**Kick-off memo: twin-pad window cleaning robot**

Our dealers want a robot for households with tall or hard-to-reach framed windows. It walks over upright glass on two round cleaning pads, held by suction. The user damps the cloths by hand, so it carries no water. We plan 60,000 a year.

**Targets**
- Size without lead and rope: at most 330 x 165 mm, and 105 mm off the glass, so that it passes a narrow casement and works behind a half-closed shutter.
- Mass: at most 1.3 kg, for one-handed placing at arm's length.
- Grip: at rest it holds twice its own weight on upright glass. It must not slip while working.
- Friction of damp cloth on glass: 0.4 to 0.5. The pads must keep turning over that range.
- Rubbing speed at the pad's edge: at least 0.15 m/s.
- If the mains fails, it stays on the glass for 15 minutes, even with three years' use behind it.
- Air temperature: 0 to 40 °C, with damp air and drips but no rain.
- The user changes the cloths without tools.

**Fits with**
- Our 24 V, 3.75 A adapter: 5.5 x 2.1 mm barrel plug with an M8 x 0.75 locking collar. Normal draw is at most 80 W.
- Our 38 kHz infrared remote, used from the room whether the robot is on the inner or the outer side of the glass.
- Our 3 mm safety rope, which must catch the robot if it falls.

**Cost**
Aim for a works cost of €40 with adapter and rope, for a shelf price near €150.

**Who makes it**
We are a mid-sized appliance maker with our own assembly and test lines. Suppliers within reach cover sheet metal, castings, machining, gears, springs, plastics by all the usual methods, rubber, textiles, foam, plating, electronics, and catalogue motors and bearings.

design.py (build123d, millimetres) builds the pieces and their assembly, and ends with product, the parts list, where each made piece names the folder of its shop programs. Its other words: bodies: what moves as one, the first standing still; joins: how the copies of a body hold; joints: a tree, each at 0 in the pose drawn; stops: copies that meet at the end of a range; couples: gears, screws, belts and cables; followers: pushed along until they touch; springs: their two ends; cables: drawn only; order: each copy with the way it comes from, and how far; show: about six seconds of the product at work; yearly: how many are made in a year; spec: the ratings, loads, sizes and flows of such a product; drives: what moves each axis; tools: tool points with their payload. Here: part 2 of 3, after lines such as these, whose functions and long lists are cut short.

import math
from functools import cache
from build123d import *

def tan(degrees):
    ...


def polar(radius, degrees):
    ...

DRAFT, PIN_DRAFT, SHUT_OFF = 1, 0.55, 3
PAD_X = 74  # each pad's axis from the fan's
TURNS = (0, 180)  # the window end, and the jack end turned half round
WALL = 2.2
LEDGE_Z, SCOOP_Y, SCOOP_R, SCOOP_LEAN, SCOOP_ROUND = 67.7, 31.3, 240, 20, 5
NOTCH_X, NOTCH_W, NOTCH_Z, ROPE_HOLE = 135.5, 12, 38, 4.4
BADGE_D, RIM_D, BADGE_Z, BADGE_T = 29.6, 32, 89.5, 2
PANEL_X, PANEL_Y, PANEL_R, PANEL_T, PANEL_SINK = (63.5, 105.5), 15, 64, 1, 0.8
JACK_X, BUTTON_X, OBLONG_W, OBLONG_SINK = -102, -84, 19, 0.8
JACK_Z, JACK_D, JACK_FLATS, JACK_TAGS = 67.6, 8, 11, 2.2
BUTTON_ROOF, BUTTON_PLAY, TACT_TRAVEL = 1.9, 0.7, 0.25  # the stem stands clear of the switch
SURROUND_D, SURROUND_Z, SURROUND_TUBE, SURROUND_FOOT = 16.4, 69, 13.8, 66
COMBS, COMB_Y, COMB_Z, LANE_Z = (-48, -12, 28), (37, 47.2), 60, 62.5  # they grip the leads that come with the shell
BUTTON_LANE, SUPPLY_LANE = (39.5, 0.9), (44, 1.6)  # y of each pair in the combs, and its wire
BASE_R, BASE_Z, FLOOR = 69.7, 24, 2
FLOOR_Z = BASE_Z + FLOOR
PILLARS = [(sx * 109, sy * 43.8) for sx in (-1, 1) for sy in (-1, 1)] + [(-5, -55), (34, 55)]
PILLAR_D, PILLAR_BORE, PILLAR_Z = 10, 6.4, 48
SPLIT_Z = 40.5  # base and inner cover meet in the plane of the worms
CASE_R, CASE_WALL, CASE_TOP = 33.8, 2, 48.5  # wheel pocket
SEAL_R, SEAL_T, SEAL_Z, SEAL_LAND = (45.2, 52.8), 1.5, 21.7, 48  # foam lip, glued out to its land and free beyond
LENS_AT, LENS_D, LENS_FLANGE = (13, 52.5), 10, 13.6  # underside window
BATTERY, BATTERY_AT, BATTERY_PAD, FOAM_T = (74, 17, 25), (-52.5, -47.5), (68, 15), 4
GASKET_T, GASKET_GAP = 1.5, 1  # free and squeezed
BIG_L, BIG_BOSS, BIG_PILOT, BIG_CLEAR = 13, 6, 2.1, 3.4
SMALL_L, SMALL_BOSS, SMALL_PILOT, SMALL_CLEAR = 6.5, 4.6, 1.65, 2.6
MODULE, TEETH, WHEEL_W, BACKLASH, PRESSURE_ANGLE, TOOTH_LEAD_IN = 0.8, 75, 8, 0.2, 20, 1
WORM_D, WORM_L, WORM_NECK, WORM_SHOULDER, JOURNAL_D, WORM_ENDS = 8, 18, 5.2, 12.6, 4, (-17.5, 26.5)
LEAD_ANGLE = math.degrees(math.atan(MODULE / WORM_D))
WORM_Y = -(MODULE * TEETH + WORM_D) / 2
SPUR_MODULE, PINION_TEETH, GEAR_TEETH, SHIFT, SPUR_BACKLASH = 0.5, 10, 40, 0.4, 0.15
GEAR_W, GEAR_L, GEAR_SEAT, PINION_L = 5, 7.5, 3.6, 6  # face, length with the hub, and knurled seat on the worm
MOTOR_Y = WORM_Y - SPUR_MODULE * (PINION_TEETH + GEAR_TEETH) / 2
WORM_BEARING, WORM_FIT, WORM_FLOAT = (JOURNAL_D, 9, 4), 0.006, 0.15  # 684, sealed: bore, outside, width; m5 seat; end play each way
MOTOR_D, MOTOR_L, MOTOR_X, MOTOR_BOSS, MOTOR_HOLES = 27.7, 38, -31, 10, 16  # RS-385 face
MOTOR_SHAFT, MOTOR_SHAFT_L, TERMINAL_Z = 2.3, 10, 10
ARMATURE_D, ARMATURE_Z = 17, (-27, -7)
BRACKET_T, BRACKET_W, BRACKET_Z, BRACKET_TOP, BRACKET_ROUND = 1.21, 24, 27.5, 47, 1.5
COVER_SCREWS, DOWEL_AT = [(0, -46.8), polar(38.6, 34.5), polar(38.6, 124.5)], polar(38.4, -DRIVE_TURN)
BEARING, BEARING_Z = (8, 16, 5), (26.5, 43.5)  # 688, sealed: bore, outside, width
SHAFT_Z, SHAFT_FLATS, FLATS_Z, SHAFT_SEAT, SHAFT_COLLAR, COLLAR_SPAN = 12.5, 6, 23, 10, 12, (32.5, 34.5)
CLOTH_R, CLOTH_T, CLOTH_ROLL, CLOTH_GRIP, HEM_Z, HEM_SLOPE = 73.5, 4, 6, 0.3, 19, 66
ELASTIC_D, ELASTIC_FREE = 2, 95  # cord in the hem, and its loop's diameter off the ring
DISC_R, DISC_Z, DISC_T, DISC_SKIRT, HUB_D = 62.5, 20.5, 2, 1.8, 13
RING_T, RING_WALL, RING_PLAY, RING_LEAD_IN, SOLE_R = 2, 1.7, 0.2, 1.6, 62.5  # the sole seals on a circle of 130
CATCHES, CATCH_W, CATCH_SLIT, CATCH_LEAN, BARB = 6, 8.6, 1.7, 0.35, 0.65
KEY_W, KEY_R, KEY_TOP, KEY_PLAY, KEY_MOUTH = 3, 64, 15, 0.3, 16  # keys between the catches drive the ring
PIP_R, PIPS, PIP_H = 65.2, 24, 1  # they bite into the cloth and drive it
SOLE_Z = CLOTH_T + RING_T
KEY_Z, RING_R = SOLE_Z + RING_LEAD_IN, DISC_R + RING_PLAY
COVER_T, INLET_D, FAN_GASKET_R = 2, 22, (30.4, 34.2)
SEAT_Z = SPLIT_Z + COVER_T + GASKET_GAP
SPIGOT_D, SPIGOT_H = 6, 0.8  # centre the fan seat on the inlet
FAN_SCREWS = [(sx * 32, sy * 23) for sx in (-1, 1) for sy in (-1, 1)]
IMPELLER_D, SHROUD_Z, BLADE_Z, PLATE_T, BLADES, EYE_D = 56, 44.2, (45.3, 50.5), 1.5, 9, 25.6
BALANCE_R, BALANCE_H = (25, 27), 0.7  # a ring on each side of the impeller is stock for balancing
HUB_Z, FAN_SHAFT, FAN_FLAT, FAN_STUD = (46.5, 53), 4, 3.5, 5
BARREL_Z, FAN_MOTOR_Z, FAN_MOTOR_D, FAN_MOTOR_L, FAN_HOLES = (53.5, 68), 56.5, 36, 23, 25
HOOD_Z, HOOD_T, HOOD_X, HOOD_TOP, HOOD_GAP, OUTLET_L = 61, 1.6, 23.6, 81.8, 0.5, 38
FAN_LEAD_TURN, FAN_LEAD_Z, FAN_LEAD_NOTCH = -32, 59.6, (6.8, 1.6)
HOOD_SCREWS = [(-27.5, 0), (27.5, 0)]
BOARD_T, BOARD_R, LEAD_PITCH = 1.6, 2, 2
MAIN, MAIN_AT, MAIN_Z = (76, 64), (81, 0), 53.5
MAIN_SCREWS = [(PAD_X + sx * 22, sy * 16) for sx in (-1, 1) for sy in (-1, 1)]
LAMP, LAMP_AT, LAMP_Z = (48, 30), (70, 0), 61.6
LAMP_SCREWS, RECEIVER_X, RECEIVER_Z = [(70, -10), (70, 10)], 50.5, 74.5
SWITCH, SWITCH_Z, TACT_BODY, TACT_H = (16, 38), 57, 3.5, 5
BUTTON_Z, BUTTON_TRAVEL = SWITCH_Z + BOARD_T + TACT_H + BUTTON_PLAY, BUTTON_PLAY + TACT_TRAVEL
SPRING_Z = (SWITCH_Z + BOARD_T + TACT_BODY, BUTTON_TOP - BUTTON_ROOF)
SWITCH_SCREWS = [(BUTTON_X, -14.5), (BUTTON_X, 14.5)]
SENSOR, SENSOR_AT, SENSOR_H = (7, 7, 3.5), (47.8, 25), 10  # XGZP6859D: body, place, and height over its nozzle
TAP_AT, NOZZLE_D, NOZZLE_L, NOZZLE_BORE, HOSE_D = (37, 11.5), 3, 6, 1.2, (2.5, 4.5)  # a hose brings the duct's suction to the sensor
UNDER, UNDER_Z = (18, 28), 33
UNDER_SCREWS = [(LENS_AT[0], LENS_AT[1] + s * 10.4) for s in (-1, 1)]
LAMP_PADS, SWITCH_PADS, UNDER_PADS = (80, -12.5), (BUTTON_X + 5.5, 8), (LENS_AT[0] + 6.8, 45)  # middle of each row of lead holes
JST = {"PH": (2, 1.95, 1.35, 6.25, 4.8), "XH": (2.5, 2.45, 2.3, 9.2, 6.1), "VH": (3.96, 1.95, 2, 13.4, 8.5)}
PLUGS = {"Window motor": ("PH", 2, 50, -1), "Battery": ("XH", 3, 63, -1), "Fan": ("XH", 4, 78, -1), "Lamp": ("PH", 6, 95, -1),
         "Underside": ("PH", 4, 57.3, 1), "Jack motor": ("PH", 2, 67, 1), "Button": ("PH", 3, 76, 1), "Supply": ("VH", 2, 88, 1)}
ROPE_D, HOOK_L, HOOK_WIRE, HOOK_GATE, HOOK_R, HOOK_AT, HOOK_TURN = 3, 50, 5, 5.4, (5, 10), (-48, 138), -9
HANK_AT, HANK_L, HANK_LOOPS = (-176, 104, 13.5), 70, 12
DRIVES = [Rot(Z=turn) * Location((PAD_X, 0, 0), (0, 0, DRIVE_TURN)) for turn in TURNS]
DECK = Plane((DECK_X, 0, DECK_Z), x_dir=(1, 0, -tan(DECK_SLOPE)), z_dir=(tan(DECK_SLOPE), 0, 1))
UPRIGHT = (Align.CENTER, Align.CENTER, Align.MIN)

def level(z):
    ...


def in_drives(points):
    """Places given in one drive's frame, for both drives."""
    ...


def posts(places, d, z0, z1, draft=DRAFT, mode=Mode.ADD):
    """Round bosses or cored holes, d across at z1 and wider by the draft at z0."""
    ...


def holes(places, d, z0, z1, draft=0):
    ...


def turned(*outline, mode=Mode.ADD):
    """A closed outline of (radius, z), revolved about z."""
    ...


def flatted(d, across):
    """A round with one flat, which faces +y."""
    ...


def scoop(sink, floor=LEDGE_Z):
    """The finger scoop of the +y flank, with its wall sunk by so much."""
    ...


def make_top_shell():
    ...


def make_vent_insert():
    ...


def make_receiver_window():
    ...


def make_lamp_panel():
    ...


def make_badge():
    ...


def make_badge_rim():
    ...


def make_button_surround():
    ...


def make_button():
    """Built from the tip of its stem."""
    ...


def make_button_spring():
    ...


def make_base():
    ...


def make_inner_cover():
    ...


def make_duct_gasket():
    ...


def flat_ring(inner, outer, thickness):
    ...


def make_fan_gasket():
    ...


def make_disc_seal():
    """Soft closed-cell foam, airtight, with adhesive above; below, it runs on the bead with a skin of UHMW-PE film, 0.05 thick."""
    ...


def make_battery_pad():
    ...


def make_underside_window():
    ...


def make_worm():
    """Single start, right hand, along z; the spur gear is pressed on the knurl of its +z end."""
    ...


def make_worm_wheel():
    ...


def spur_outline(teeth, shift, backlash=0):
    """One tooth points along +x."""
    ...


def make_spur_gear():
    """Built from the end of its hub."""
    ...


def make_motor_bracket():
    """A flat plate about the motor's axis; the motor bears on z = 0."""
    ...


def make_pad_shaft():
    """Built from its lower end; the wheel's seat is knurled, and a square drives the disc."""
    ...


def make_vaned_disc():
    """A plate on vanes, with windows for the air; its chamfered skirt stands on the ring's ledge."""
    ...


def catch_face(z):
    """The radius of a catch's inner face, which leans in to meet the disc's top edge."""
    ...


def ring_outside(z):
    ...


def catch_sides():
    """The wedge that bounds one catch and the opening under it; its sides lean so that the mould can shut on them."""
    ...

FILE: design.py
def catch_window():
    """The opening under one barb."""
    low, high = CLOTH_T - 1, DISC_Z + 0.6
    with BuildPart() as window:
        turned((RING_R - 3, low), (RING_R + 0.1, low), (RING_R, KEY_Z), (catch_face(high), high), (catch_face(high) - 1.5, high))
        add(catch_sides(), mode=Mode.INTERSECT)
    return window.part


def make_cleaning_ring():
    """Sloped catches and a flared wall centre it on the disc, and flared slots find the keys."""
    rim, bend, ledge = CLOTH_R - CLOTH_T + CLOTH_GRIP, CLOTH_ROLL - CLOTH_T, DISC_R - DISC_SKIRT - 0.2
    flange, face, top = SOLE_Z + 0.4, catch_face(DISC_Z), DISC_Z + 2.6
    with BuildPart() as catch:
        turned((RING_R, KEY_Z), (ring_outside(KEY_Z), KEY_Z), (ring_outside(DISC_Z) - 0.1, top), (ring_outside(DISC_Z) - 0.7, top),
               (face - BARB, DISC_Z + 0.8), (face - BARB, DISC_Z + 0.4), (face, DISC_Z))
        add(catch_sides(), mode=Mode.INTERSECT)
    with BuildPart() as slots:
        with BuildSketch(level(KEY_Z)):
            with Locations((RING_R, 0)):
                Rectangle(6, CATCH_W + 2 * CATCH_SLIT)
        extrude(amount=top - KEY_Z, taper=-DRAFT)
        with BuildSketch(Plane(Rot(Z=180 / CATCHES) * Plane.YZ.offset(RING_R).location)):
            side = [((KEY_W + KEY_PLAY) / 2, KEY_Z - 0.4), ((KEY_W + KEY_PLAY) / 2 + 0.1, KEY_TOP - 2.5), (KEY_MOUTH / 2, DISC_Z)]
            Polygon(*side, *[(-half, z) for half, z in side[::-1]], align=None)
        extrude(amount=3, both=True)
    with BuildPart() as ring:
        with BuildSketch(Plane.YZ):
            with BuildLine():
                edge = CenterArc((rim - bend, CLOTH_ROLL), bend, -90, 90)
                Polyline(edge @ 1, (rim - 0.05, flange), (ring_outside(flange), flange), (ring_outside(DISC_Z), DISC_Z), (RING_R + 0.8, DISC_Z), (RING_R + 0.2, DISC_Z - 1),
                         (RING_R, KEY_Z), (RING_R - 1, SOLE_Z), (ledge, SOLE_Z), (ledge - 0.05, SOLE_Z - 1), (SOLE_R, CLOTH_T), edge @ 0)
            make_face()
        revolve(axis=Axis.Z)
        posts([polar(PIP_R, (k + 0.5) * 360 / PIPS) for k in range(PIPS)], 0.8, CLOTH_T, CLOTH_T - PIP_H, 25)
        with PolarLocations(0, CATCHES):
            add(slots.part, mode=Mode.SUBTRACT)
            add(catch_window(), mode=Mode.SUBTRACT)
            add(catch.part)
    return ring.part


def make_cloth():
    """A pile bonnet, which the elastic cord sewn to its hem draws in over the ring's flange; its gathers are left out"""
    centre = (CLOTH_R - CLOTH_ROLL, CLOTH_ROLL)
    with BuildPart() as cloth:
        with BuildSketch(Plane.XZ):
            with BuildLine():
                outer = CenterArc(centre, CLOTH_ROLL, -90, 180 - HEM_SLOPE)
                inner = CenterArc(centre, CLOTH_ROLL - CLOTH_T, -90, 180 - HEM_SLOPE)
                hem = [(p.X - (HEM_Z - p.Y) / tan(HEM_SLOPE), HEM_Z) for p in (outer @ 1, inner @ 1)]
                Polyline(outer @ 1, *hem, inner @ 1)
                Polyline(outer @ 0, (0, 0), (0, CLOTH_T), inner @ 0)
            make_face()
        revolve(axis=Axis.Z)
    return cloth.part


# ---------------------------------------------------------------- fan
def blades():
    with BuildPart() as ring:
        with BuildSketch(mode=Mode.PRIVATE) as blade:
            with BuildLine() as camber:
                ThreePointArc(polar(EYE_D / 2 + 1.5, 0), polar(20.5, 31), polar(IMPELLER_D / 2 - 0.9, 58))
            SlotArc(camber.edge(), 1.3)
        with BuildSketch(level(BLADE_Z[1])):
            with PolarLocations(0, BLADES):
                add(blade.sketch)
        extrude(amount=BLADE_Z[0] - BLADE_Z[1], taper=DRAFT)
    return ring.part


def balance_ring(foot, top):
    turned((BALANCE_R[0], foot), (BALANCE_R[1], foot), (BALANCE_R[1] - 0.1, top), (BALANCE_R[0] + 0.1, top))


def make_impeller():
    """Backward-curved blades under a back plate; it turns clockwise, seen from above, so that its drag tightens the nut."""
    tip, plate = IMPELLER_D / 2, BLADE_Z[1] + PLATE_T
    with BuildPart() as impeller:
        turned((0, HUB_Z[0]), (4, HUB_Z[0]), (4.4, BLADE_Z[1] - 1), (5.4, BLADE_Z[1]), (tip, BLADE_Z[1]), (tip, plate), (4, plate), (3.9, HUB_Z[1]), (0, HUB_Z[1]))
        add(blades())
        balance_ring(plate, plate + BALANCE_H)
        extrude(level(HUB_Z[0]) * flatted(FAN_SHAFT + 0.04, FAN_FLAT + 0.04), amount=HUB_Z[1] - HUB_Z[0], mode=Mode.SUBTRACT)
    return impeller.part


def make_impeller_shroud():
    """The blades wedge in its grooves, which centre it; their energy directors are drawn as melted"""
    eye, tip, top = EYE_D / 2, IMPELLER_D / 2 + 0.9, SHROUD_Z + PLATE_T
    with BuildPart() as shroud:
        turned((eye, SHROUD_Z - 0.9), (eye + 1.2, SHROUD_Z - 0.9), (eye + 1.3, SHROUD_Z), (tip, SHROUD_Z), (tip, top), (eye, top))
        balance_ring(SHROUD_Z, SHROUD_Z - BALANCE_H)
        add(blades(), mode=Mode.SUBTRACT)
    return shroud.part


def fan_lead_notch(closed, mouth):
    """Cuts the way of the fan's lead through each wall that it crosses, open toward mouth."""
    with BuildSketch(level(closed), mode=Mode.PRIVATE) as notch:
        with Locations(Rot(Z=FAN_LEAD_TURN)):
            Rectangle(CASE_R + 5, FAN_LEAD_NOTCH[0], align=(Align.MIN, Align.CENTER))
    extrude(notch.sketch, amount=mouth - closed, taper=-DRAFT, mode=Mode.SUBTRACT)


def fan_screw_places():
    return [polar(FAN_HOLES / 2, angle) for angle in (0, 120, 240)]


def make_fan_seat():
    ring, bore, top = CASE_R, FAN_MOTOR_D / 2 + 0.2, HOOD_Z - 0.3
    with BuildPart() as seat:
        turned((ring - 1.6, SEAT_Z), (ring, SEAT_Z), (ring - 0.3, top), (ring - 1.7, top), (ring - 1.8, BARREL_Z[0]))
        turned((0, BARREL_Z[0]), (bore + 1.9, BARREL_Z[0]), (bore + 1.7, BARREL_Z[1]), (bore + 0.2, BARREL_Z[1]), (bore, FAN_MOTOR_Z), (0, FAN_MOTOR_Z))
        with BuildSketch(level(BARREL_Z[0])):
            with PolarLocations((bore + ring) / 2, 6):
                Rectangle(ring - bore - 2, 1.6)
        extrude(amount=top - BARREL_Z[0], taper=DRAFT)
        posts(HOOD_SCREWS, SMALL_BOSS, BARREL_Z[0], HOOD_Z)
        holes(HOOD_SCREWS, SMALL_PILOT, HOOD_Z, BARREL_Z[0] + 1.5, PIN_DRAFT)
        with BuildSketch(level(SEAT_Z)):
            for x, y in FAN_SCREWS:
                SlotCenterPoint((x * 0.9, y * 0.9), (x, y), SPIGOT_D + 3)
            Circle(ring - 0.8, mode=Mode.SUBTRACT)
        extrude(amount=SPIGOT_H + COVER_T)
        holes(FAN_SCREWS, SPIGOT_D + 0.2, SEAT_Z, SEAT_Z + SPIGOT_H, 10)
        holes(FAN_SCREWS, BIG_CLEAR, SEAT_Z, SEAT_Z + SPIGOT_H + COVER_T)
        holes([(0, 0)], 12.2, FAN_MOTOR_Z, BARREL_Z[0])
        holes(fan_screw_places(), 3.4, FAN_MOTOR_Z, BARREL_Z[0])
        holes(fan_screw_places(), 3.4, BARREL_Z[0], BARREL_Z[0] + 1.66, 45)
        fan_lead_notch(FAN_LEAD_Z - FAN_LEAD_NOTCH[1] / 2, BARREL_Z[1])
    return seat.part


def hood_tower(wall):
    """The tower that fills the shell between the two vents, or with a wall the room inside it."""
    sink, foot, top = WALL + HOOD_GAP + wall, HOOD_Z - 1, HOOD_TOP - wall
    with BuildPart() as tower:
        with BuildSketch(level(foot)):
            Circle(CASE_R + 1 - wall)
            Rectangle(2 * (HOOD_X - wall), 3 * CASE_R, mode=Mode.INTERSECT)
        extrude(amount=top - foot, taper=2)
        for turn in TURNS:
            add(scoop(sink, LEDGE_Z - sink), rotation=(0, 0, turn), mode=Mode.SUBTRACT)
    return tower.part


@cache
def hood_skin():
    skirt, shoulder = CASE_R + HOOD_T, HOOD_Z + HOOD_T
    with BuildPart() as skin:
        turned((0, HOOD_Z - 3), (skirt, HOOD_Z - 3), (skirt - 0.2, shoulder), (0, shoulder))
        add(hood_tower(0))
    return skin.part


def make_fan_hood():
    """Leads the damp air straight to the two vents, past neither board nor battery."""
    with BuildPart() as hood:
        add(hood_skin())
        turned((0, HOOD_Z - 3), (CASE_R, HOOD_Z - 3), (CASE_R - 0.15, HOOD_Z), (0, HOOD_Z), mode=Mode.SUBTRACT)
        add(hood_tower(HOOD_T), mode=Mode.SUBTRACT)
        with BuildSketch(level(HOOD_Z)):
            Rectangle(OUTLET_L, 2 * SCOOP_Y)
            with Locations((0, SCOOP_Y + SCOOP_R), (0, -SCOOP_Y - SCOOP_R)):
                Circle(SCOOP_R + 1.2, mode=Mode.SUBTRACT)
            Circle(CASE_R - 1, mode=Mode.INTERSECT)
        extrude(amount=HOOD_TOP - HOOD_T - HOOD_Z, taper=DRAFT, mode=Mode.SUBTRACT)
        fan_lead_notch(FAN_LEAD_Z + FAN_LEAD_NOTCH[1] / 2, HOOD_Z - 3)
        holes(HOOD_SCREWS, SMALL_CLEAR, HOOD_Z, HOOD_Z + HOOD_T)
    return hood.part


# ---------------------------------------------------------------- boards
def bare_board(size, centre, screws):
    with BuildPart() as board:
        with BuildSketch():
            RectangleRounded(*size, BOARD_R)
        extrude(amount=BOARD_T)
        holes([(x - centre[0], y - centre[1]) for x, y in screws], SMALL_CLEAR, 0, BOARD_T)
    return board.part


def make_main_board():
    x, y, _ = plug_place("Supply").position
    with BuildPart() as board:
        add(bare_board(MAIN, MAIN_AT, MAIN_SCREWS))
        holes([(x - MAIN_AT[0] + s * JST["VH"][0] / 2, y) for s in (-1, 1)], 1.7, 0, BOARD_T)  # the supply socket's pins
    return board.part


def make_lamp_board():
    return bare_board(LAMP, LAMP_AT, LAMP_SCREWS)


def make_switch_board():
    return bare_board(SWITCH, (BUTTON_X, 0), SWITCH_SCREWS)


def make_underside_board():
    return bare_board(UNDER, LENS_AT, UNDER_SCREWS)


# ---------------------------------------------------------------- bought parts
def make_screw(d, length, head_d, head_h, point):
    """Pan head with a cross recess."""
    r = head_d / 2
    tip = (0.1 * d, 0.8 * d) if point else (0.38 * d, 0.12 * d)
    with BuildPart() as screw:
        turned((0, -length), (tip[0], -length), (d / 2, tip[1] - length), (d / 2, 0), (r, 0), (r, 0.5 * head_h), (0.62 * r, head_h), (0, head_h))
        with BuildSketch(level(head_h)):
            Rectangle(0.5 * head_d, 0.13 * head_d)
            Rectangle(0.13 * head_d, 0.5 * head_d)
        extrude(amount=-0.55 * head_h, mode=Mode.SUBTRACT)
    return screw.part


def make_fan_motor_screw():  # ISO 10642 M3x8
    with BuildPart() as screw:
        turned((0, -8), (1.2, -8), (1.5, -7.7), (1.5, -1.86), (3.36, 0), (0, 0))
        with BuildSketch():
            RegularPolygon(1, 6, major_radius=False)
        extrude(amount=-1.3, mode=Mode.SUBTRACT)
    return screw.part


def make_nut(d, flats, high):
    with BuildPart() as nut:
        with BuildSketch():
            RegularPolygon(flats / 2, 6, major_radius=False)
            Circle(d / 2, mode=Mode.SUBTRACT)
        extrude(amount=high)
    return nut.part


def make_lock_nut():  # ISO 10511 M3
    with BuildPart() as nut:
        add(make_nut(3, 5.5, 2.4))
        turned((1.5, 2.4), (2.6, 2.4), (2.6, 3.4), (2.2, 4), (1.5, 4))
    return nut.part


def make_bearing_inner(size, land):
    """Both sizes are sealed and greased; their balls and seals are left out"""
    return flat_ring(size[0] / 2, land / 2, size[2])


def make_bearing_outer(size, land):
    with BuildPart() as ring:
        add(flat_ring(land / 2 + 0.2, size[1] / 2, size[2]))
        chamfer(ring.edges().filter_by(GeomType.CIRCLE).group_by(SortBy.RADIUS)[-1], 0.3)
    return ring.part


def make_drive_motor():
    """RS-385: the face at z = 0, the shaft toward +z."""
    r = MOTOR_D / 2
    with BuildPart() as motor:
        turned((0, -MOTOR_L - 2.5), (5, -MOTOR_L - 2.5), (5, -MOTOR_L), (r, -MOTOR_L), (r, -1), (r - 1, 0), (MOTOR_BOSS / 2, 0), (MOTOR_BOSS / 2, 2.5), (0, 2.5))
        holes([(0, 0)], MOTOR_SHAFT + 0.06, 2.5, -MOTOR_L)
        holes([(0, 0)], ARMATURE_D + 0.8, ARMATURE_Z[0] - 0.3, ARMATURE_Z[1] + 0.3)
        holes([(s * MOTOR_HOLES / 2, 0) for s in (-1, 1)], 2.5, 0, -4)
        with Locations(*[(0, s * TERMINAL_Z, -MOTOR_L - 2) for s in (-1, 1)]):
            Box(2.8, 0.5, 4)
    return motor.part


def make_drive_rotor():
    with BuildPart() as shaft:
        posts([(0, 0)], MOTOR_SHAFT, 0.2 - MOTOR_L, MOTOR_SHAFT_L, 0)
        posts([(0, 0)], ARMATURE_D, *ARMATURE_Z, 0)
    return shaft.part


def make_motor_pinion():
    with BuildPart() as pinion:
        extrude(spur_outline(PINION_TEETH, SHIFT), amount=PINION_L)
        holes([(0, 0)], MOTOR_SHAFT - 0.03, 0, PINION_L)
    return pinion.part


def make_hem_elastic():
    """As it is stretched on the ring's wall."""
    z = HEM_Z + ELASTIC_D / 4
    with BuildPart() as elastic:
        with Locations((0, 0, z)):
            Torus(ring_outside(z) + ELASTIC_D / 2, ELASTIC_D / 2)
    return elastic.part


def make_pressure_sensor():
    with BuildPart() as sensor:
        Box(*SENSOR, align=UPRIGHT)
        posts([(0, 0)], NOZZLE_D, SENSOR[2], SENSOR_H, 0)
        holes([(0, 0)], NOZZLE_BORE, SENSOR_H, SENSOR[2])
    return sensor.part


def make_sensor_hose():
    """From the inner cover's nozzle, over in a half circle, and down on the sensor's."""
    span, board = math.dist(TAP_AT, SENSOR_AT), MAIN_Z + BOARD_T
    foot, bend_z = SPLIT_Z + COVER_T + 0.5, board + SENSOR_H + 0.5
    with BuildPart() as hose:
        with BuildLine(Plane((*TAP_AT, 0), x_dir=Vector(SENSOR_AT) - Vector(TAP_AT), z_dir=(Vector(SENSOR_AT) - Vector(TAP_AT)).cross(Vector(0, 0, 1)))) as path:
            Line((0, foot), (0, bend_z))
            ThreePointArc((0, bend_z), (span / 2, bend_z + span / 2), (span, bend_z))
            Line((span, bend_z), (span, board + SENSOR[2] + 1))
        with BuildSketch(Plane((*TAP_AT, foot))):
            Circle(HOSE_D[1] / 2)
            Circle(HOSE_D[0] / 2, mode=Mode.SUBTRACT)
        sweep(path=path.wire())
    return hose.part


def make_fan_motor():
    """The face at z = 0, the shaft toward -z."""
    r = FAN_MOTOR_D / 2
    with BuildPart() as motor:
        turned((2.6, -2), (6, -2), (6, 0), (r - 0.5, 0), (r, 0.5), (r, FAN_MOTOR_L - 1), (r - 1, FAN_MOTOR_L), (0, FAN_MOTOR_L), (0, FAN_MOTOR_L - 2), (2.6, FAN_MOTOR_L - 2))
        turned((0, 7), (9.3, 7), (9.3, 19), (0, 19), mode=Mode.SUBTRACT)
        holes(fan_screw_places(), 3, 0, 6)
    return motor.part


def make_fan_rotor():
    shoulder, end = HUB_Z[1] - FAN_MOTOR_Z, HUB_Z[0] - FAN_MOTOR_Z
    with BuildPart() as rotor:
        turned((0, shoulder), (2.56, shoulder), (2.56, 7.3), (9, 7.3), (9, 18.7), (2.56, 18.7), (2.56, FAN_MOTOR_L - 2.2), (0, FAN_MOTOR_L - 2.2))
        extrude(level(shoulder) * flatted(FAN_SHAFT, FAN_FLAT), amount=end + 0.8 - shoulder)
        posts([(0, 0)], 3, end + 0.8, end - FAN_STUD, 0)
    return rotor.part


def make_battery():
    with BuildPart() as battery:
        Box(*BATTERY, align=UPRIGHT)
        fillet(battery.edges(), 2)
    return battery.part


def make_power_jack():
    """5.5 x 2.1 barrel socket, fitted from inside with its lead; the nut and the plug's collar screw on its M8 neck."""
    r = JACK_D / 2
    with BuildPart() as jack:
        with BuildSketch(level(-4)):
            RegularPolygon(JACK_FLATS / 2, 6, major_radius=False)
            Circle(r - 0.5, mode=Mode.SUBTRACT)
        extrude(amount=2)
        turned((0, -9), (r, -9), (r, 4.7), (r - 0.5, 5.2), (2.85, 5.2), (2.85, -4.5), (1, -4.5), (1, 2.5), (0, 3))
        with Locations(*[(s * JACK_TAGS, 0, -11) for s in (-1, 1)]):
            Box(2.4, 0.5, 4)
    return jack.part


def make_jack_nut():
    """It lies in the shell's hexagonal recess, which keeps it from turning."""
    r = JACK_D / 2
    with BuildPart() as nut:
        add(make_nut(JACK_D, JACK_FLATS, 1.5))
        turned((r, 1.5), (r + 1.2, 1.5), (r + 0.6, 2), (r, 2))
    return nut.part


def make_tact_switch():
    with BuildPart() as switch:
        Box(6, 6, TACT_BODY, align=UPRIGHT)
        holes([(0, 0)], 3.6, TACT_BODY, 1.5)
    return switch.part


def make_tact_plunger():
    with BuildPart() as plunger:
        posts([(0, 0)], 3.5, 1.5 + TACT_TRAVEL, TACT_H, 0)
    return plunger.part


def make_receiver():
    """Infrared receiver on three legs, looking toward +x."""
    legs = RECEIVER_Z - LAMP_Z - BOARD_T
    with BuildPart() as receiver:
        with Locations((0, 0, legs)):
            Box(2.8, 5, 7, align=UPRIGHT)
        with Locations((1.4, 0, legs + 4)):
            Sphere(2)
        with GridLocations(0, 2.54, 1, 3):
            Box(0.5, 0.6, legs + 0.5, align=UPRIGHT)
            Cone(0.9, 0.4, 0.8, align=UPRIGHT)  # solder
    return receiver.part


def plug_size(series, pins):
    pitch, margin, behind, before, high = JST[series]
    return (pins - 1) * pitch + 2 * margin, behind, before, high


def make_socket(series, pins):
    """Side entry, open toward -y, with a keyway in its roof; the origin lies amid its pins."""
    wide, behind, before, high = plug_size(series, pins)
    with BuildPart() as socket:
        with Locations((0, behind, 0)):
            Box(wide, behind + before, high, align=(Align.CENTER, Align.MAX, Align.MIN))
        add(make_plug(series, pins, 0), mode=Mode.SUBTRACT)
    return socket.part


def make_plug(series, pins, grip=0.06):
    wide, _, before, high = plug_size(series, pins)
    with BuildPart() as plug:
        with Locations((0, -1.5, 0.6)):
            Box(wide - 1.2 + grip, before + 1, high - 1.4, align=(Align.CENTER, Align.MAX, Align.MIN))
            Box(1.4, before + 1, high - 0.6, align=(Align.CENTER, Align.MAX, Align.MIN))
    return plug.part


def plug_place(name):
    series, _, x, side = PLUGS[name]
    return Location((x, side * (MAIN[1] / 2 - JST[series][3]), MAIN_Z + BOARD_T), (0, 0, 90 + 90 * side))


def make_snap_hook():
    """DIN 5299 C, 5 x 50: the small eye at the origin, the gate on the +y side; its spring gate is drawn shut and in one piece"""
    span = HOOK_L - HOOK_WIRE - sum(HOOK_R)
    lean = math.degrees(math.asin((HOOK_R[1] - HOOK_R[0]) / span))
    with BuildPart() as hook:
        with BuildLine() as path:
            eye = CenterArc((0, 0), HOOK_R[0], 90 + lean, 180 - 2 * lean)
            bow = CenterArc((span, 0), HOOK_R[1], -90 - lean, 180 + 2 * lean)
            Line(eye @ 1, bow @ 0)
            gate = Line(bow @ 1, eye @ 0)
        with BuildSketch(Plane(eye @ 0, z_dir=eye % 0)):
            Circle(HOOK_WIRE / 2)
        sweep(path=path.wire())
        with Locations(Plane(gate @ 0.5, z_dir=gate % 0.5)):
            Cylinder(HOOK_GATE / 2, gate.length - 2)
    return hook.part


# ---------------------------------------------------------------- assembly
def along_worm(frame, x, y=0, back=False):
    """A place on a drive's worm line, with z toward the wheel's far side and y up."""
    return frame * Plane((x, WORM_Y + y, SPLIT_Z), x_dir=(0, -1 if back else 1, 0), z_dir=(-1 if back else 1, 0, 0)).location


def at(place, z, down=False):
    return Location((*place, z), (180 if down else 0, 0, 0))


if __name__ == "__main__":
    big, small = make_screw(2.9, BIG_L, 5.5, 2.4, True), make_screw(2.2, SMALL_L, 4.2, 1.8, True)
    motor_screw, disc_screw, fan_motor_screw = make_screw(2.5, 4, 5, 2.1, False), make_screw(3, 10, 5.6, 2.4, False), make_fan_motor_screw()
    insert, worm, wheel, gear, bracket = make_vent_insert(), make_worm(), make_worm_wheel(), make_spur_gear(), make_motor_bracket()
    pinion, elastic, aside = make_motor_pinion(), make_hem_elastic(), MOTOR_Y - WORM_Y
    shaft, disc, ring, cloth, seal = make_pad_shaft(), make_vaned_disc(), make_cleaning_ring(), make_cloth(), make_disc_seal()
    motor, rotor, inner, outer = make_drive_motor(), make_drive_rotor(), make_bearing_inner(BEARING, 10.6), make_bearing_outer(BEARING, 10.6)
    worm_inner, worm_outer, pad = make_bearing_inner(WORM_BEARING, 5.6), make_bearing_outer(WORM_BEARING, 5.6), make_battery_pad()
    socket = lambda name: plug_place(name) * make_socket(*PLUGS[name][:2])
    plug = lambda name: plug_place(name) * make_plug(*PLUGS[name][:2])
    assembly = Compound(children=[
        Location() * make_base(),  # Base-1
        Location() * make_top_shell(),  # Top shell-1
        *[Rot(Z=turn) * insert for turn in TURNS],  # Vent insert
        Location() * make_receiver_window(),  # Receiver window-1
        DECK.offset(-PANEL_SINK).location * make_lamp_panel(),  # Lamp panel-1
        Pos(Z=BADGE_Z) * make_badge(),  # Badge-1
        Pos(Z=BADGE_Z) * make_badge_rim(),  # Badge rim-1
        Pos(BUTTON_X, 0, SURROUND_Z) * make_button_surround(),  # Button surround-1
        Pos(BUTTON_X, 0, BUTTON_Z) * make_button(),  # Button-1
        Pos(BUTTON_X, 0, SPRING_Z[0]) * make_button_spring(),  # Button spring-1
        Pos(BUTTON_X, 0, SWITCH_Z) * make_switch_board(),  # Switch board-1
        Pos(BUTTON_X, 0, SWITCH_Z + BOARD_T) * make_tact_switch(),  # Tact switch-1
        Pos(BUTTON_X, 0, SWITCH_Z + BOARD_T) * make_tact_plunger(),  # Tact plunger-1
        Pos(JACK_X, 0, JACK_Z) * make_power_jack(),  # Power jack-1
        Pos(JACK_X, 0, JACK_Z) * make_jack_nut(),  # Jack nut-1
        Pos(*LAMP_AT, LAMP_Z) * make_lamp_board(),  # Lamp board-1
        Pos(RECEIVER_X, 0, LAMP_Z + BOARD_T) * make_receiver(),  # Infrared receiver-1
        Pos(*LENS_AT, FLOOR_Z) * make_underside_window(),  # Underside window-1
        at(LENS_AT, UNDER_Z + BOARD_T, True) * make_underside_board(),  # Underside board-1
        *[Pos(*BATTERY_AT, FLOOR_Z + z) * pad for z in (0, FOAM_T + BATTERY[2])],  # Battery pad
        Pos(*BATTERY_AT, FLOOR_Z + FOAM_T) * make_battery(),  # Battery-1
        Pos(Z=SPLIT_Z - GASKET_T) * make_duct_gasket(),  # Duct gasket-1
        Location() * make_inner_cover(),  # Inner cover-1
        Pos(Z=SPLIT_Z + COVER_T) * make_fan_gasket(),  # Fan gasket-1
        Location() * make_fan_seat(),  # Fan seat-1
        Location() * make_fan_hood(),  # Fan hood-1
        Pos(Z=FAN_MOTOR_Z) * make_fan_motor(),  # Fan motor-1
        Pos(Z=FAN_MOTOR_Z) * make_fan_rotor(),  # Fan rotor-1
        Location() * make_impeller(),  # Impeller-1
        Location() * make_impeller_shroud(),  # Impeller shroud-1
        at((0, 0), HUB_Z[0], True) * make_lock_nut(),  # Impeller nut-1
        *[at(p, BARREL_Z[0], True) * fan_motor_screw for p in fan_screw_places()],  # Fan motor screw, nylon patch
        *[along_worm(f, MOTOR_X, aside) * motor for f in DRIVES],  # Drive motor
        *[along_worm(f, MOTOR_X, aside) * rotor for f in DRIVES],  # Drive rotor
        *[along_worm(f, MOTOR_X, aside) * bracket for f in DRIVES],  # Motor bracket
        *[along_worm(f, MOTOR_X + BRACKET_T, aside + s * MOTOR_HOLES / 2) * motor_screw for f in DRIVES for s in (-1, 1)],  # Motor screw, nylon patch
        *[along_worm(f, MOTOR_X + MOTOR_SHAFT_L - PINION_L, aside) * Rot(Z=180 / PINION_TEETH) * pinion for f in DRIVES],  # Motor pinion
        *[along_worm(f, GEAR_L - WORM_ENDS[1], back=True) * gear for f in DRIVES],  # Spur gear
        *[along_worm(f, 0, back=True) * worm for f in DRIVES],  # Worm
        *[along_worm(f, s * WORM_SHOULDER, back=s < 0) * worm_inner for f in DRIVES for s in (-1, 1)],  # Worm bearing inner ring
        *[along_worm(f, s * WORM_SHOULDER, back=s < 0) * worm_outer for f in DRIVES for s in (-1, 1)],  # Worm bearing outer ring
        *[f * Pos(Z=SPLIT_Z) * Rot(Z=90) * wheel for f in DRIVES],  # Worm wheel
        *[f * Pos(Z=SHAFT_Z) * shaft for f in DRIVES],  # Pad shaft
        *[f * Pos(Z=z) * inner for f in DRIVES for z in BEARING_Z],  # Bearing inner ring
        *[f * Pos(Z=z) * outer for f in DRIVES for z in BEARING_Z],  # Bearing outer ring
        *[f * Pos(Z=SEAL_Z) * seal for f in DRIVES],  # Disc seal
        *[f * disc for f in DRIVES],  # Vaned disc
        *[f * at((0, 0), SHAFT_Z - DISC_T, True) * disc_screw for f in DRIVES],  # Disc screw, nylon patch
        *[f * ring for f in DRIVES],  # Cleaning ring
        *[f * cloth for f in DRIVES],  # Cloth
        *[f * elastic for f in DRIVES],  # Hem elastic
        Pos(*MAIN_AT, MAIN_Z) * make_main_board(),  # Main board-1
        Pos(*SENSOR_AT, MAIN_Z + BOARD_T) * make_pressure_sensor(),  # Pressure sensor-1
        Location() * make_sensor_hose(),  # Sensor hose-1
        *[socket(name) for name in ("Window motor", "Jack motor")],  # Motor socket
        *[plug(name) for name in ("Window motor", "Jack motor")],  # Motor plug
        socket("Battery"),  # Battery socket-1
        plug("Battery"),  # Battery plug-1
        socket("Fan"),  # Fan socket-1
        plug("Fan"),  # Fan plug-1
        socket("Lamp"),  # Lamp socket-1
        plug("Lamp"),  # Lamp plug-1
        socket("Underside"),  # Underside socket-1
        plug("Underside"),  # Underside plug-1
        socket("Button"),  # Button socket-1
        plug("Button"),  # Button plug-1
        socket("Supply"),  # Supply socket-1
        plug("Supply"),  # Supply plug-1
        *[at(p, SPLIT_Z + COVER_T) * big for p in in_drives(COVER_SCREWS)],  # Cover screw
        *[at(p, SEAT_Z + SPIGOT_H + COVER_T) * big for p in FAN_SCREWS],  # Fan screw

        *[at(p, PILLAR_Z - FLOOR, True) * big for p in PILLARS],  # Shell screw
        *[at(p, HOOD_Z + HOOD_T) * small for p in HOOD_SCREWS],  # Hood screw
        *[at(p, MAIN_Z + BOARD_T) * small for p in MAIN_SCREWS],  # Board screw
        *[at(p, UNDER_Z + BOARD_T) * small for p in UNDER_SCREWS],  # Board screw
        *[at(p, LAMP_Z, True) * small for p in LAMP_SCREWS],  # Board screw
        *[at(p, SWITCH_Z, True) * small for p in SWITCH_SCREWS],  # Board screw
        Location((*HOOK_AT, HOOK_GATE / 2), (0, 0, HOOK_TURN)) * make_snap_hook(),  # Snap hook-1
    ])


# ---------------------------------------------------------------- leads and rope
def cable(d, finish, corners, bend=3.3):
    """A cable on the body along straight runs, its corners rounded to so many diameters."""
    corners = [Vector(c) for c in corners]
    ways = [(b - a).normalized() for a, b in zip(corners, corners[1:])]
    through = [(corners[0], ways[0])]
    for corner, before, after in zip(corners[1:], ways, ways[1:]):
        reach = bend * d * tan(before.get_angle(after) / 2)
        through += [(corner - before * reach, before), (corner + after * reach, after)]
    through.append((corners[-1], ways[-1]))
    return {"d": d, "finish": finish, "through": [["body", [round(v, 2) for v in p], [round(v, 3) for v in way]] for p, way in through]}


def from_plug(name, pin, lane, rise=0):
    """Where a wire leaves its plug, and where it reaches its lane at that y."""
    series, pins, x, side = PLUGS[name]
    pitch, _, _, _, high = JST[series]
    x, z = x + (pin - (pins - 1) / 2) * pitch, MAIN_Z + BOARD_T + high / 2 - 0.1
    return [(x, side * (MAIN[1] / 2 + 2.5), z), (x, lane, z + rise)]


def slack_loop(name, pin, y, rise_x, lane):
    """From a plug down to the floor and up to the combs: it lets the shell be lifted to reach the plug."""
    first = from_plug(name, pin, y)
    return first + [(first[0][0], y, FLOOR_Z + 3), (rise_x, y, FLOOR_Z + 3), (rise_x, y, 50), (rise_x, lane, LANE_Z)]


def leads():
    wires, red, black, white = [], "red plastic", "black plastic", "white plastic"
    for name, frame, side, rise in (("Window motor", DRIVES[0], -1, 0), ("Jack motor", DRIVES[1], 1, 1.4)):
        high = 57.4 + rise
        tag = lambda y, z: (frame * Pos(MOTOR_X - MOTOR_L - 3.2, MOTOR_Y + y, SPLIT_Z + z)).position
        lower, upper, drop = tag(1.4, -TERMINAL_Z), tag(0, TERMINAL_Z + 0.25), tag(8, -TERMINAL_Z)
        wires.append(cable(1.2, black, from_plug(name, 0, side * 39.5, rise) + [(42, side * 39.5, high), (drop.X, drop.Y, high), drop, lower]))
        wires.append(cable(1.2, red, from_plug(name, 1, side * 41.5, rise) + [(42, side * 41.5, high), (22, side * 43, high), (upper.X, upper.Y, 57), upper]))
    for pin, finish in enumerate((red, white, black)):
        y, end = -45.7 - 1.8 * pin, BATTERY_AT[0] + BATTERY[0] / 2
        wires.append(cable(1.4, finish, from_plug("Battery", pin, y) + [(46, y, 60.5), (4, y, 60.5), (end + 6, y, 52), (end, y, 52)]))
    for pin, (d, finish) in enumerate(((1.4, red), (1.4, black), (0.9, "blue plastic"), (0.9, "yellow plastic"))):
        y, out = -44.5 - 1.6 * pin, lambda r, z: (Rot(Z=FAN_LEAD_TURN) * Pos(r, 2.3 - 1.55 * pin, z)).position
        wires.append(cable(d, finish, from_plug("Fan", pin, y) + [(62, y, 63.3), out(51, 63.3), out(43, FAN_LEAD_Z), out(FAN_MOTOR_D / 2, FAN_LEAD_Z)]))
    for pin in range(6):
        x, z = LAMP_PADS[0] + LEAD_PITCH * (pin - 2.5), LAMP_Z + BOARD_T + 0.45
        first = from_plug("Lamp", pin, -44.5)
        slack = [(first[0][0], y, high) for y, high in ((-44.5, FLOOR_Z + 3), (-51, FLOOR_Z + 3), (-50, 56))]  # lets the shell be lifted to reach the plug
        wires.append(cable(0.9, (red, black)[pin] if pin < 2 else white, first + slack + [(x, -40, z), (x, LAMP_PADS[1], z)]))
    for pin in range(4):
        y = UNDER_PADS[1] + LEAD_PITCH * (pin - 1.5)
        first = from_plug("Underside", pin, y)
        wires.append(cable(0.9, (red, black)[pin] if pin < 2 else white, first + [(UNDER_PADS[0], y, first[0][2]), (UNDER_PADS[0], y, UNDER_Z + BOARD_T)]))
    for pin, finish in ((0, white), (2, black)):
        y, pad = BUTTON_LANE[0] + BUTTON_LANE[1] * (pin - 1) / 2, (SWITCH_PADS[0], SWITCH_PADS[1] + LEAD_PITCH * (pin - 1) / 2, SWITCH_Z - 0.45)
        wires.append(cable(BUTTON_LANE[1], finish, slack_loop("Button", pin, 52 + pin / 2, 64 - pin, y) + [(-58 - pin / 2, y, LANE_Z), (-70 - pin / 2, pad[1], pad[2]), pad]))
    for pin, finish in enumerate((black, red)):
        y, x, z = SUPPLY_LANE[0] + SUPPLY_LANE[1] * (pin - 0.5), JACK_X + JACK_TAGS * (1 - 2 * pin), JACK_Z - 12
        wires.append(cable(SUPPLY_LANE[1], finish, slack_loop("Supply", pin, 47.5 + 1.8 * pin, 68, y) + [(-75, y, LANE_Z), (x, 26, z), (x, 0.25, z)]))
    return wires


def cord(points):
    """A length of the safety rope, smooth through the points."""
    points = [Vector(p) for p in points]
    ways = [(points[min(k + 1, len(points) - 1)] - points[max(k - 1, 0)]).normalized() for k in range(len(points))]
    return {"d": ROPE_D, "finish": "#d9803f plastic", "through": [["body", [round(v, 1) for v in p], [round(v, 2) for v in way]] for p, way in zip(points, ways)]}


def coil(plane, radius, turns, start=0):
    return [plane.from_local_coords((*polar(radius, 90 * k), start + ROPE_D * k / 4)) for k in range(4 * turns + 1)]


def rope():
    hank, knot = Plane(HANK_AT, x_dir=(0, 0, 1), z_dir=(-tan(4), 1, 0)), Plane((-148.5, 7, 42), z_dir=(-1, 1.2, 1))
    eye = [(-149.5, 7, 41), (-148.5, 3, 34), (-145, 0, 27.5), (-139, 0, 26), (-NOTCH_X, 0, 30), (-NOTCH_X, 0, NOTCH_Z), (-138, 0, 43), (-144, 3, 44.8)]
    arch = [(-149, 9, 45), (-155, 17, 51), (-166, 26, 58.5), (-174, 34, 62.5), (-175, 43, 60), (-179, 54, 44), (-181, 66, 27), (-179, 74, 17)]
    strands = []
    for k in range(HANK_LOOPS):
        size, turn = (1, 40 * k) if k < 9 else (0.42, 120 * k)
        place = lambda r, step, along: hank.from_local_coords((*polar(r * size, turn + step / size), along))
        far = HANK_L / 2 + 2 * (k % 3)
        strands += [place(8, 0, -30), place(7.5, 0, 0), place(11, -4, far - 8), place(11.5, 10, far), place(11, 24, far - 8), place(7.5, 20, 0), place(8, 20, -30), place(9, 30, -38)]
    hook = Plane((HOOK_AT[0] - 11, HOOK_AT[1] + 3, 5), x_dir=(0, 0, 1), z_dir=(1, 0, 0))
    tail = [(-172, 122, 3), (-163, 137, 1.5), (-142, 138, 1.5), (-108, 130, 1.5), (-76, 137, 1.5), (-63, 140, 4.5), (-55, 139, 7.2), (*HOOK_AT, 5), (*HOOK_AT, 2)]
    return [cord(eye + arch + strands + tail), cord(coil(knot, ROPE_D, 3, -4)), cord(coil(hank, 11, 8, -16)), cord(coil(hook, 3.4, 3, -5))]


# ---------------------------------------------------------------- product
def made(name, material, finish, **more):
    return {name: {"folder": name.lower().replace(" ", "_"), "material": material, "finish": finish, **more}}


def bought(name, what, **more):
    return {name: {"bought": what, **more}}


def thread(d, pitch, start, end, male=False):
    return {"male": male, "d": d, "pitch": pitch, "from": list(start), "to": list(end)}


def copies(name, count):
    return [f"{name}-{k + 1}" for k in range(count)]


def put(names, way=None, travel=30, **more):
    step = {"put": [names] if isinstance(names, str) else names, **more}
    return {**step, "from": list(way), "travel": travel} if way else step


WHITE, BLACK, SMOKE, NATURAL = "#f1f1f1 plastic", "#262626 plastic", "#333333 plastic", "#ece6d2 plastic"
UP, DOWN = (0, 0, 1), (0, 0, -1)
WORM_RATIO, SPUR_RATIO = TEETH, GEAR_TEETH // PINION_TEETH
DRIVE_MOTOR = "brushed DC motor RS-385, 24 V 11 W, 7200 rpm, 0.010 N m at 0.47 A, with 2.3 shaft, M2.5 holes and suppression capacitors"
FAN_MOTOR = ("brushless DC motor 3623, 24 V 55 W, 28000 rpm, 0.016 N m, wound for 2000 rpm/V, with Hall sensors and a built-in driver "
             "for 12 to 26 V that regulates the speed and limits the supply current to 2.3 A")
TACT = "tact switch 6 x 6 x 5, 1.6 N, with return spring"
MOTOR_SCREW, DISC_SCREW, FAN_MOTOR_SCREW = (f"{name} screw, nylon patch" for name in ("Motor", "Disc", "Fan motor"))
SOCKETS = {"Motor": "Window motor", **{name: name for name in PLUGS if "motor" not in name}}
PLUGGED = [("Motor", 1), ("Motor", 2)] + [(name, 1) for name in SOCKETS if name != "Motor"]
WORM_WAYS = [tuple(Plane(frame).x_dir) for frame in DRIVES]
SIDES = ((1, "window"), (2, "jack"))


def pad_body(n):
    return [f"{name}-{n}" for name in ("Pad shaft", "Worm wheel", "Vaned disc", DISC_SCREW, "Cleaning ring", "Cloth", "Hem elastic")] + [f"Bearing inner ring-{2 * n - k}" for k in (0, 1)]


def drive_steps(n):
    way, back = WORM_WAYS[n - 1], [-v for v in WORM_WAYS[n - 1]]
    bearing = lambda k, name="Bearing": [f"{name} inner ring-{k}", f"{name} outer ring-{k}"]
    return [
        {"group": f"worm drive {n}", "steps": [
            put([f"Drive motor-{n}", f"Drive rotor-{n}"]), put(f"Motor bracket-{n}", way, 15), put([f"{MOTOR_SCREW}-{2 * n - k}" for k in (1, 0)], way, 15),
            put(f"Motor pinion-{n}", way, 15)]},
        {"group": f"worm {n}", "steps": [
            put(f"Worm-{n}"), put(bearing(2 * n - 1, "Worm bearing"), back, 20), put(bearing(2 * n, "Worm bearing"), way, 15), put(f"Spur gear-{n}", back, 15)]},
        {"group": f"motor and worm {n}", "steps": [put(f"@worm drive {n}"), put(f"@worm {n}", way, 15)]},
        # The lower bearing is pressed home by its outer ring; a sleeve from below backs its inner ring while the shaft follows.
        put(bearing(2 * n - 1), UP), put(f"@motor and worm {n}", UP, 35),
        {"group": f"wheel {n}", "steps": [put(f"Pad shaft-{n}"), put(f"Worm wheel-{n}", UP, 20), put(bearing(2 * n), UP, 10)]},
        put(f"@wheel {n}", UP, 45, lead=round(math.pi * MODULE * TEETH / tan(LEAD_ANGLE)), at=[PAD_X * (3 - 2 * n), 0, SPLIT_Z]),
    ]


def plug_steps(*names):
    return [put(f"{name} plug-{n}", (0, PLUGS["Jack motor" if n == 2 else SOCKETS[name]][3], 0), 15) for name, n in PLUGGED if name in names]


def pad_steps(n):
    return [
        put(f"Disc seal-{n}", DOWN), put(f"Vaned disc-{n}", DOWN), put(f"{DISC_SCREW}-{n}", DOWN),
        {"group": f"ring and cloth {n}", "steps": [put(f"Cleaning ring-{n}"), put(f"Cloth-{n}", in_place="opened"), put(f"Hem elastic-{n}", in_place="opened")]},
        put(f"@ring and cloth {n}", DOWN),
    ]


product = {
    "name": "Twin-pad window cleaning robot",
    "yearly": 60000,
    "pieces": {
        **made("Top shell", "ABS", WHITE), **made("Base", "ABS", BLACK), **made("Inner cover", "ABS", BLACK),
        **made("Vent insert", "ABS", BLACK), **made("Receiver window", "PC", "#111111 plastic"), **made("Lamp panel", "PC", SMOKE),
        **made("Badge", "PC", SMOKE), **made("Badge rim", "ABS", "chrome"), **made("Button", "ABS", WHITE), **made("Button surround", "ABS", BLACK),
        **made("Underside window", "PC", "clear"),
        **made("Fan seat", "PA6-GF30", BLACK), **made("Fan hood", "ABS", BLACK), **made("Impeller", "PA6-GF30", NATURAL), **made("Impeller shroud", "PA6-GF30", NATURAL),
        **made("Worm", "brass C360", "brass"), **made("Worm wheel", "acetal (POM)", NATURAL), **made("Button spring", "stainless steel 304", "stainless steel"),
        **made("Spur gear", "acetal (POM)", NATURAL), **made("Motor bracket", "galvanised steel DX51D", "zinc steel"),
        **made("Pad shaft", "stainless steel 303", "stainless steel"),
        **made("Vaned disc", "ABS", BLACK), **made("Cleaning ring", "PP", "#555555 plastic"), **made("Cloth", "fabric", "#a9a8a3 fabric"),
        **made("Disc seal", "foam", "black foam"), **made("Duct gasket", "foam", "black foam"), **made("Fan gasket", "foam", "black foam"), **made("Battery pad", "foam", "black foam"),
        **made("Main board", "FR4", "green plastic"), **made("Lamp board", "FR4", "green plastic"), **made("Switch board", "FR4", "green plastic"), **made("Underside board", "FR4", "green plastic"),
        **bought("Drive motor", DRIVE_MOTOR, finish="zinc steel", material="steel", grams=58, threads=[thread(2.5, 0.45, (s * MOTOR_HOLES / 2, 0, 0), (s * MOTOR_HOLES / 2, 0, -4)) for s in (-1, 1)]),
        **bought("Drive rotor", DRIVE_MOTOR, finish="steel", material="steel", grams=28),
        **bought("Motor pinion", f"brass motor pinion, module {SPUR_MODULE}, {PINION_TEETH} teeth, pressed on a 2.3 shaft", finish="brass", material="brass", grams=0.9),
        **bought("Fan motor", FAN_MOTOR, finish="aluminium", material="steel", grams=88, threads=[thread(3, 0.5, (*p, 0), (*p, 6)) for p in fan_screw_places()]),
        **bought("Fan rotor", FAN_MOTOR, finish="steel", material="steel", grams=25, threads=[thread(3, 0.5, (0, 0, HUB_Z[0] - FAN_MOTOR_Z + 0.8), (0, 0, HUB_Z[0] - FAN_MOTOR_Z - FAN_STUD), True)]),
        **bought("Bearing inner ring", "BEARING 688"), **bought("Bearing outer ring", "BEARING 688"),
        **bought("Worm bearing inner ring", "BEARING 684"), **bought("Worm bearing outer ring", "BEARING 684"),
        **bought("Battery", "lithium polymer battery 4S 14.8 V 0.65 Ah, with balancing protection board and thermistor", finish="#2f62b5 plastic", material="plastic", grams=66),
        **bought("Power jack", "DC socket 5.5 x 2.1 with M8 locking neck, 24 V 5 A", finish="nickel", material="brass", grams=4, threads=[thread(JACK_D, 0.75, (0, 0, -2), (0, 0, 4.7), True)]),
        **bought("Jack nut", "panel nut M8 x 0.75, 11 across flats", finish="nickel", material="brass", grams=0.8, threads=[thread(JACK_D, 0.75, (0, 0, 0), (0, 0, 2))]),
        **bought("Pressure sensor", "air pressure sensor XGZP6859D, -10 to 0 kPa, I2C", finish="black plastic", material="plastic", grams=0.3),
        **bought("Sensor hose", f"silicone hose {HOSE_D[0]} x {HOSE_D[1]}", finish="white rubber", material="silicone", grams=0.7, tube=HOSE_D[1]),
        **bought("Hem elastic", f"braided elastic cord {ELASTIC_D} mm, washable, in a loop {ELASTIC_FREE} across", finish="#a9a8a3 fabric", material="fabric", grams=0.9),
        **bought("Tact switch", TACT, finish="black plastic", material="plastic", grams=0.2), **bought("Tact plunger", TACT, finish="black plastic", material="plastic", grams=0.05),
        **bought("Infrared receiver", "infrared receiver TSOP38238, 38 kHz", finish="black plastic", material="plastic", grams=0.4),
        **{f"{name} socket": {"bought": f"JST {PLUGS[row][0]} side-entry socket, {PLUGS[row][1]} pins", "finish": NATURAL, "material": "PA6", "grams": 0.6} for name, row in SOCKETS.items()},
        **{f"{name} plug": {"bought": f"JST {PLUGS[row][0]} keyed plug, {PLUGS[row][1]} pins", "finish": NATURAL, "material": "PA6", "grams": 0.5} for name, row in SOCKETS.items()},
        **bought("Snap hook", "snap hook DIN 5299 C 5 x 50", finish="zinc steel", material="steel", grams=16),
        **{name: {"bought": f"TAPPING 2.9x{BIG_L}"} for name in ("Cover screw", "Fan screw", "Shell screw")},
        **{name: {"bought": f"TAPPING 2.2x{SMALL_L}"} for name in ("Hood screw", "Board screw")},
        **bought(MOTOR_SCREW, "ISO7045 M2.5x4"), **bought(DISC_SCREW, "ISO7045 M3x10", finish="stainless steel"), **bought(FAN_MOTOR_SCREW, "ISO10642 M3x8"),
        **bought("Impeller nut", "ISO10511 M3"),
    },
    "bodies": {
        "jack pad": pad_body(2),
        "body": [f"{name}-1" for name in (
            "Base", "Top shell", "Inner cover", "Receiver window", "Lamp panel", "Badge", "Badge rim", "Button surround", "Switch board", "Tact switch", "Power jack", "Jack nut",
            "Lamp board", "Infrared receiver", "Underside window", "Underside board", "Button spring", "Battery", "Duct gasket", "Fan gasket", "Fan seat", "Fan hood", "Fan motor",
            "Main board", "Pressure sensor", "Sensor hose", "Snap hook")]
        + [copy for name, count in (
            ("Vent insert", 2), ("Drive motor", 2), ("Motor bracket", 2), (MOTOR_SCREW, 4), ("Worm bearing outer ring", 4), ("Bearing outer ring", 4), ("Disc seal", 2), (FAN_MOTOR_SCREW, 3), ("Battery pad", 2),
            ("Cover screw", 6), ("Fan screw", 4), ("Shell screw", 6), ("Hood screw", 2), ("Board screw", 10)) for copy in copies(name, count)]
        + [f"{name} {half}-{n}" for name, n in PLUGGED for half in ("socket", "plug")],
        "window pad": pad_body(1),
        **{f"{side} worm": [f"Worm-{n}", f"Spur gear-{n}", *(f"Worm bearing inner ring-{2 * n - k}" for k in (0, 1))] for n, side in SIDES},
        **{f"{side} rotor": [f"Drive rotor-{n}", f"Motor pinion-{n}"] for n, side in SIDES},
        "impeller": ["Fan rotor-1", "Impeller-1", "Impeller shroud-1", "Impeller nut-1"],
        "button": ["Button-1"],
        "plunger": ["Tact plunger-1"],
    },
    "joins": [
        *[[f"{name}-1", "Top shell-1", "glue"] for name in ("Vent insert", "Receiver window", "Lamp panel", "Badge", "Badge rim", "Button surround")],
        ["Vent insert-2", "Top shell-1", "glue"], ["Underside window-1", "Base-1", "glue"], ["Battery pad-1", "Base-1", "glue"], ["Battery-1", "Battery pad-1", "glue"],
        ["Battery pad-2", "Battery-1", "glue"],
        ["Duct gasket-1", "Inner cover-1", "glue"], ["Fan gasket-1", "Inner cover-1", "glue"], ["Impeller shroud-1", "Impeller-1", "weld"],
        ["Tact switch-1", "Switch board-1", "solder"], ["Infrared receiver-1", "Lamp board-1", "solder"], ["Pressure sensor-1", "Main board-1", "solder"],
        ["Sensor hose-1", "Pressure sensor-1", "press"], ["Sensor hose-1", "Inner cover-1", "press"],
        *[join for name, n in PLUGGED for join in ([f"{name} socket-{n}", "Main board-1", "solder"], [f"{name} plug-{n}", f"{name} socket-{n}", "press"])],
        *[join for n, _ in SIDES for join in (
            [f"Worm wheel-{n}", f"Pad shaft-{n}", "press"], [f"Spur gear-{n}", f"Worm-{n}", "press"], [f"Motor pinion-{n}", f"Drive rotor-{n}", "press"],
            [f"Bearing inner ring-{2 * n - 1}", f"Pad shaft-{n}", "press"], [f"Bearing inner ring-{2 * n}", f"Pad shaft-{n}", "press"],
            *([f"Worm bearing inner ring-{2 * n - k}", f"Worm-{n}", "press"] for k in (0, 1)),
            [f"Bearing outer ring-{2 * n - 1}", "Base-1", "press"], [f"Bearing outer ring-{2 * n}", "Inner cover-1", "press"],
            [f"Disc seal-{n}", "Base-1", "glue"], [f"Cleaning ring-{n}", f"Vaned disc-{n}", "snap"], [f"Hem elastic-{n}", f"Cloth-{n}", "sew"])],
    ],
    "joints": [
        {"name": "jack pad", "type": "hinge", "on": "jack pad", "moves": "body", "at": [-PAD_X, 0, DISC_Z], "axis": [0, 0, -1]},
        {"name": "window pad", "type": "hinge", "on": "body", "moves": "window pad", "at": [PAD_X, 0, DISC_Z], "axis": [0, 0, 1]},
        {"name": "fan", "type": "hinge", "on": "body", "moves": "impeller", "at": [0, 0, FAN_MOTOR_Z], "axis": [0, 0, -1]},
        *[{"name": f"{side} worm", "type": "hinge", "on": "body", "moves": f"{side} worm", "at": along_worm(DRIVES[n - 1], 0).position, "axis": WORM_WAYS[n - 1]} for n, side in SIDES],
        *[{"name": f"{side} rotor", "type": "hinge", "on": "body", "moves": f"{side} rotor", "at": along_worm(DRIVES[n - 1], MOTOR_X, MOTOR_Y - WORM_Y).position, "axis": WORM_WAYS[n - 1]} for n, side in SIDES],
        {"name": "button", "type": "slide", "on": "body", "moves": "button", "at": [BUTTON_X, 0, SURROUND_Z], "axis": [0, 0, -1], "range": [0, BUTTON_TRAVEL]},
        {"name": "plunger", "type": "slide", "on": "body", "moves": "plunger", "at": [BUTTON_X, 0, SPRING_Z[0]], "axis": [0, 0, -1], "range": [0, TACT_TRAVEL]},
    ],
    "followers": [{"joint": "plunger", "between": ["Tact plunger-1", "Button-1"], "toward": -1}],
    "springs": [{"copy": "Button spring-1", "from": ["body", [BUTTON_X, 0, SPRING_Z[0]]], "to": ["button", [BUTTON_X, 0, SPRING_Z[1]]]}],
    "stops": [{"joint": "button", "at": 0, "between": ["Button-1", "Button surround-1"]}, {"joint": "button", "at": BUTTON_TRAVEL, "between": ["Button-1", "Tact plunger-1"]}],
    "couples": [couple for n, side in SIDES for couple in (
        {"follows": f"{side} worm", "drive": f"{side} pad", "ratio": -WORM_RATIO, "between": [f"Worm-{n}", f"Worm wheel-{n}"]},
        {"follows": f"{side} rotor", "drive": f"{side} worm", "ratio": -SPUR_RATIO, "between": [f"Motor pinion-{n}", f"Spur gear-{n}"]})],
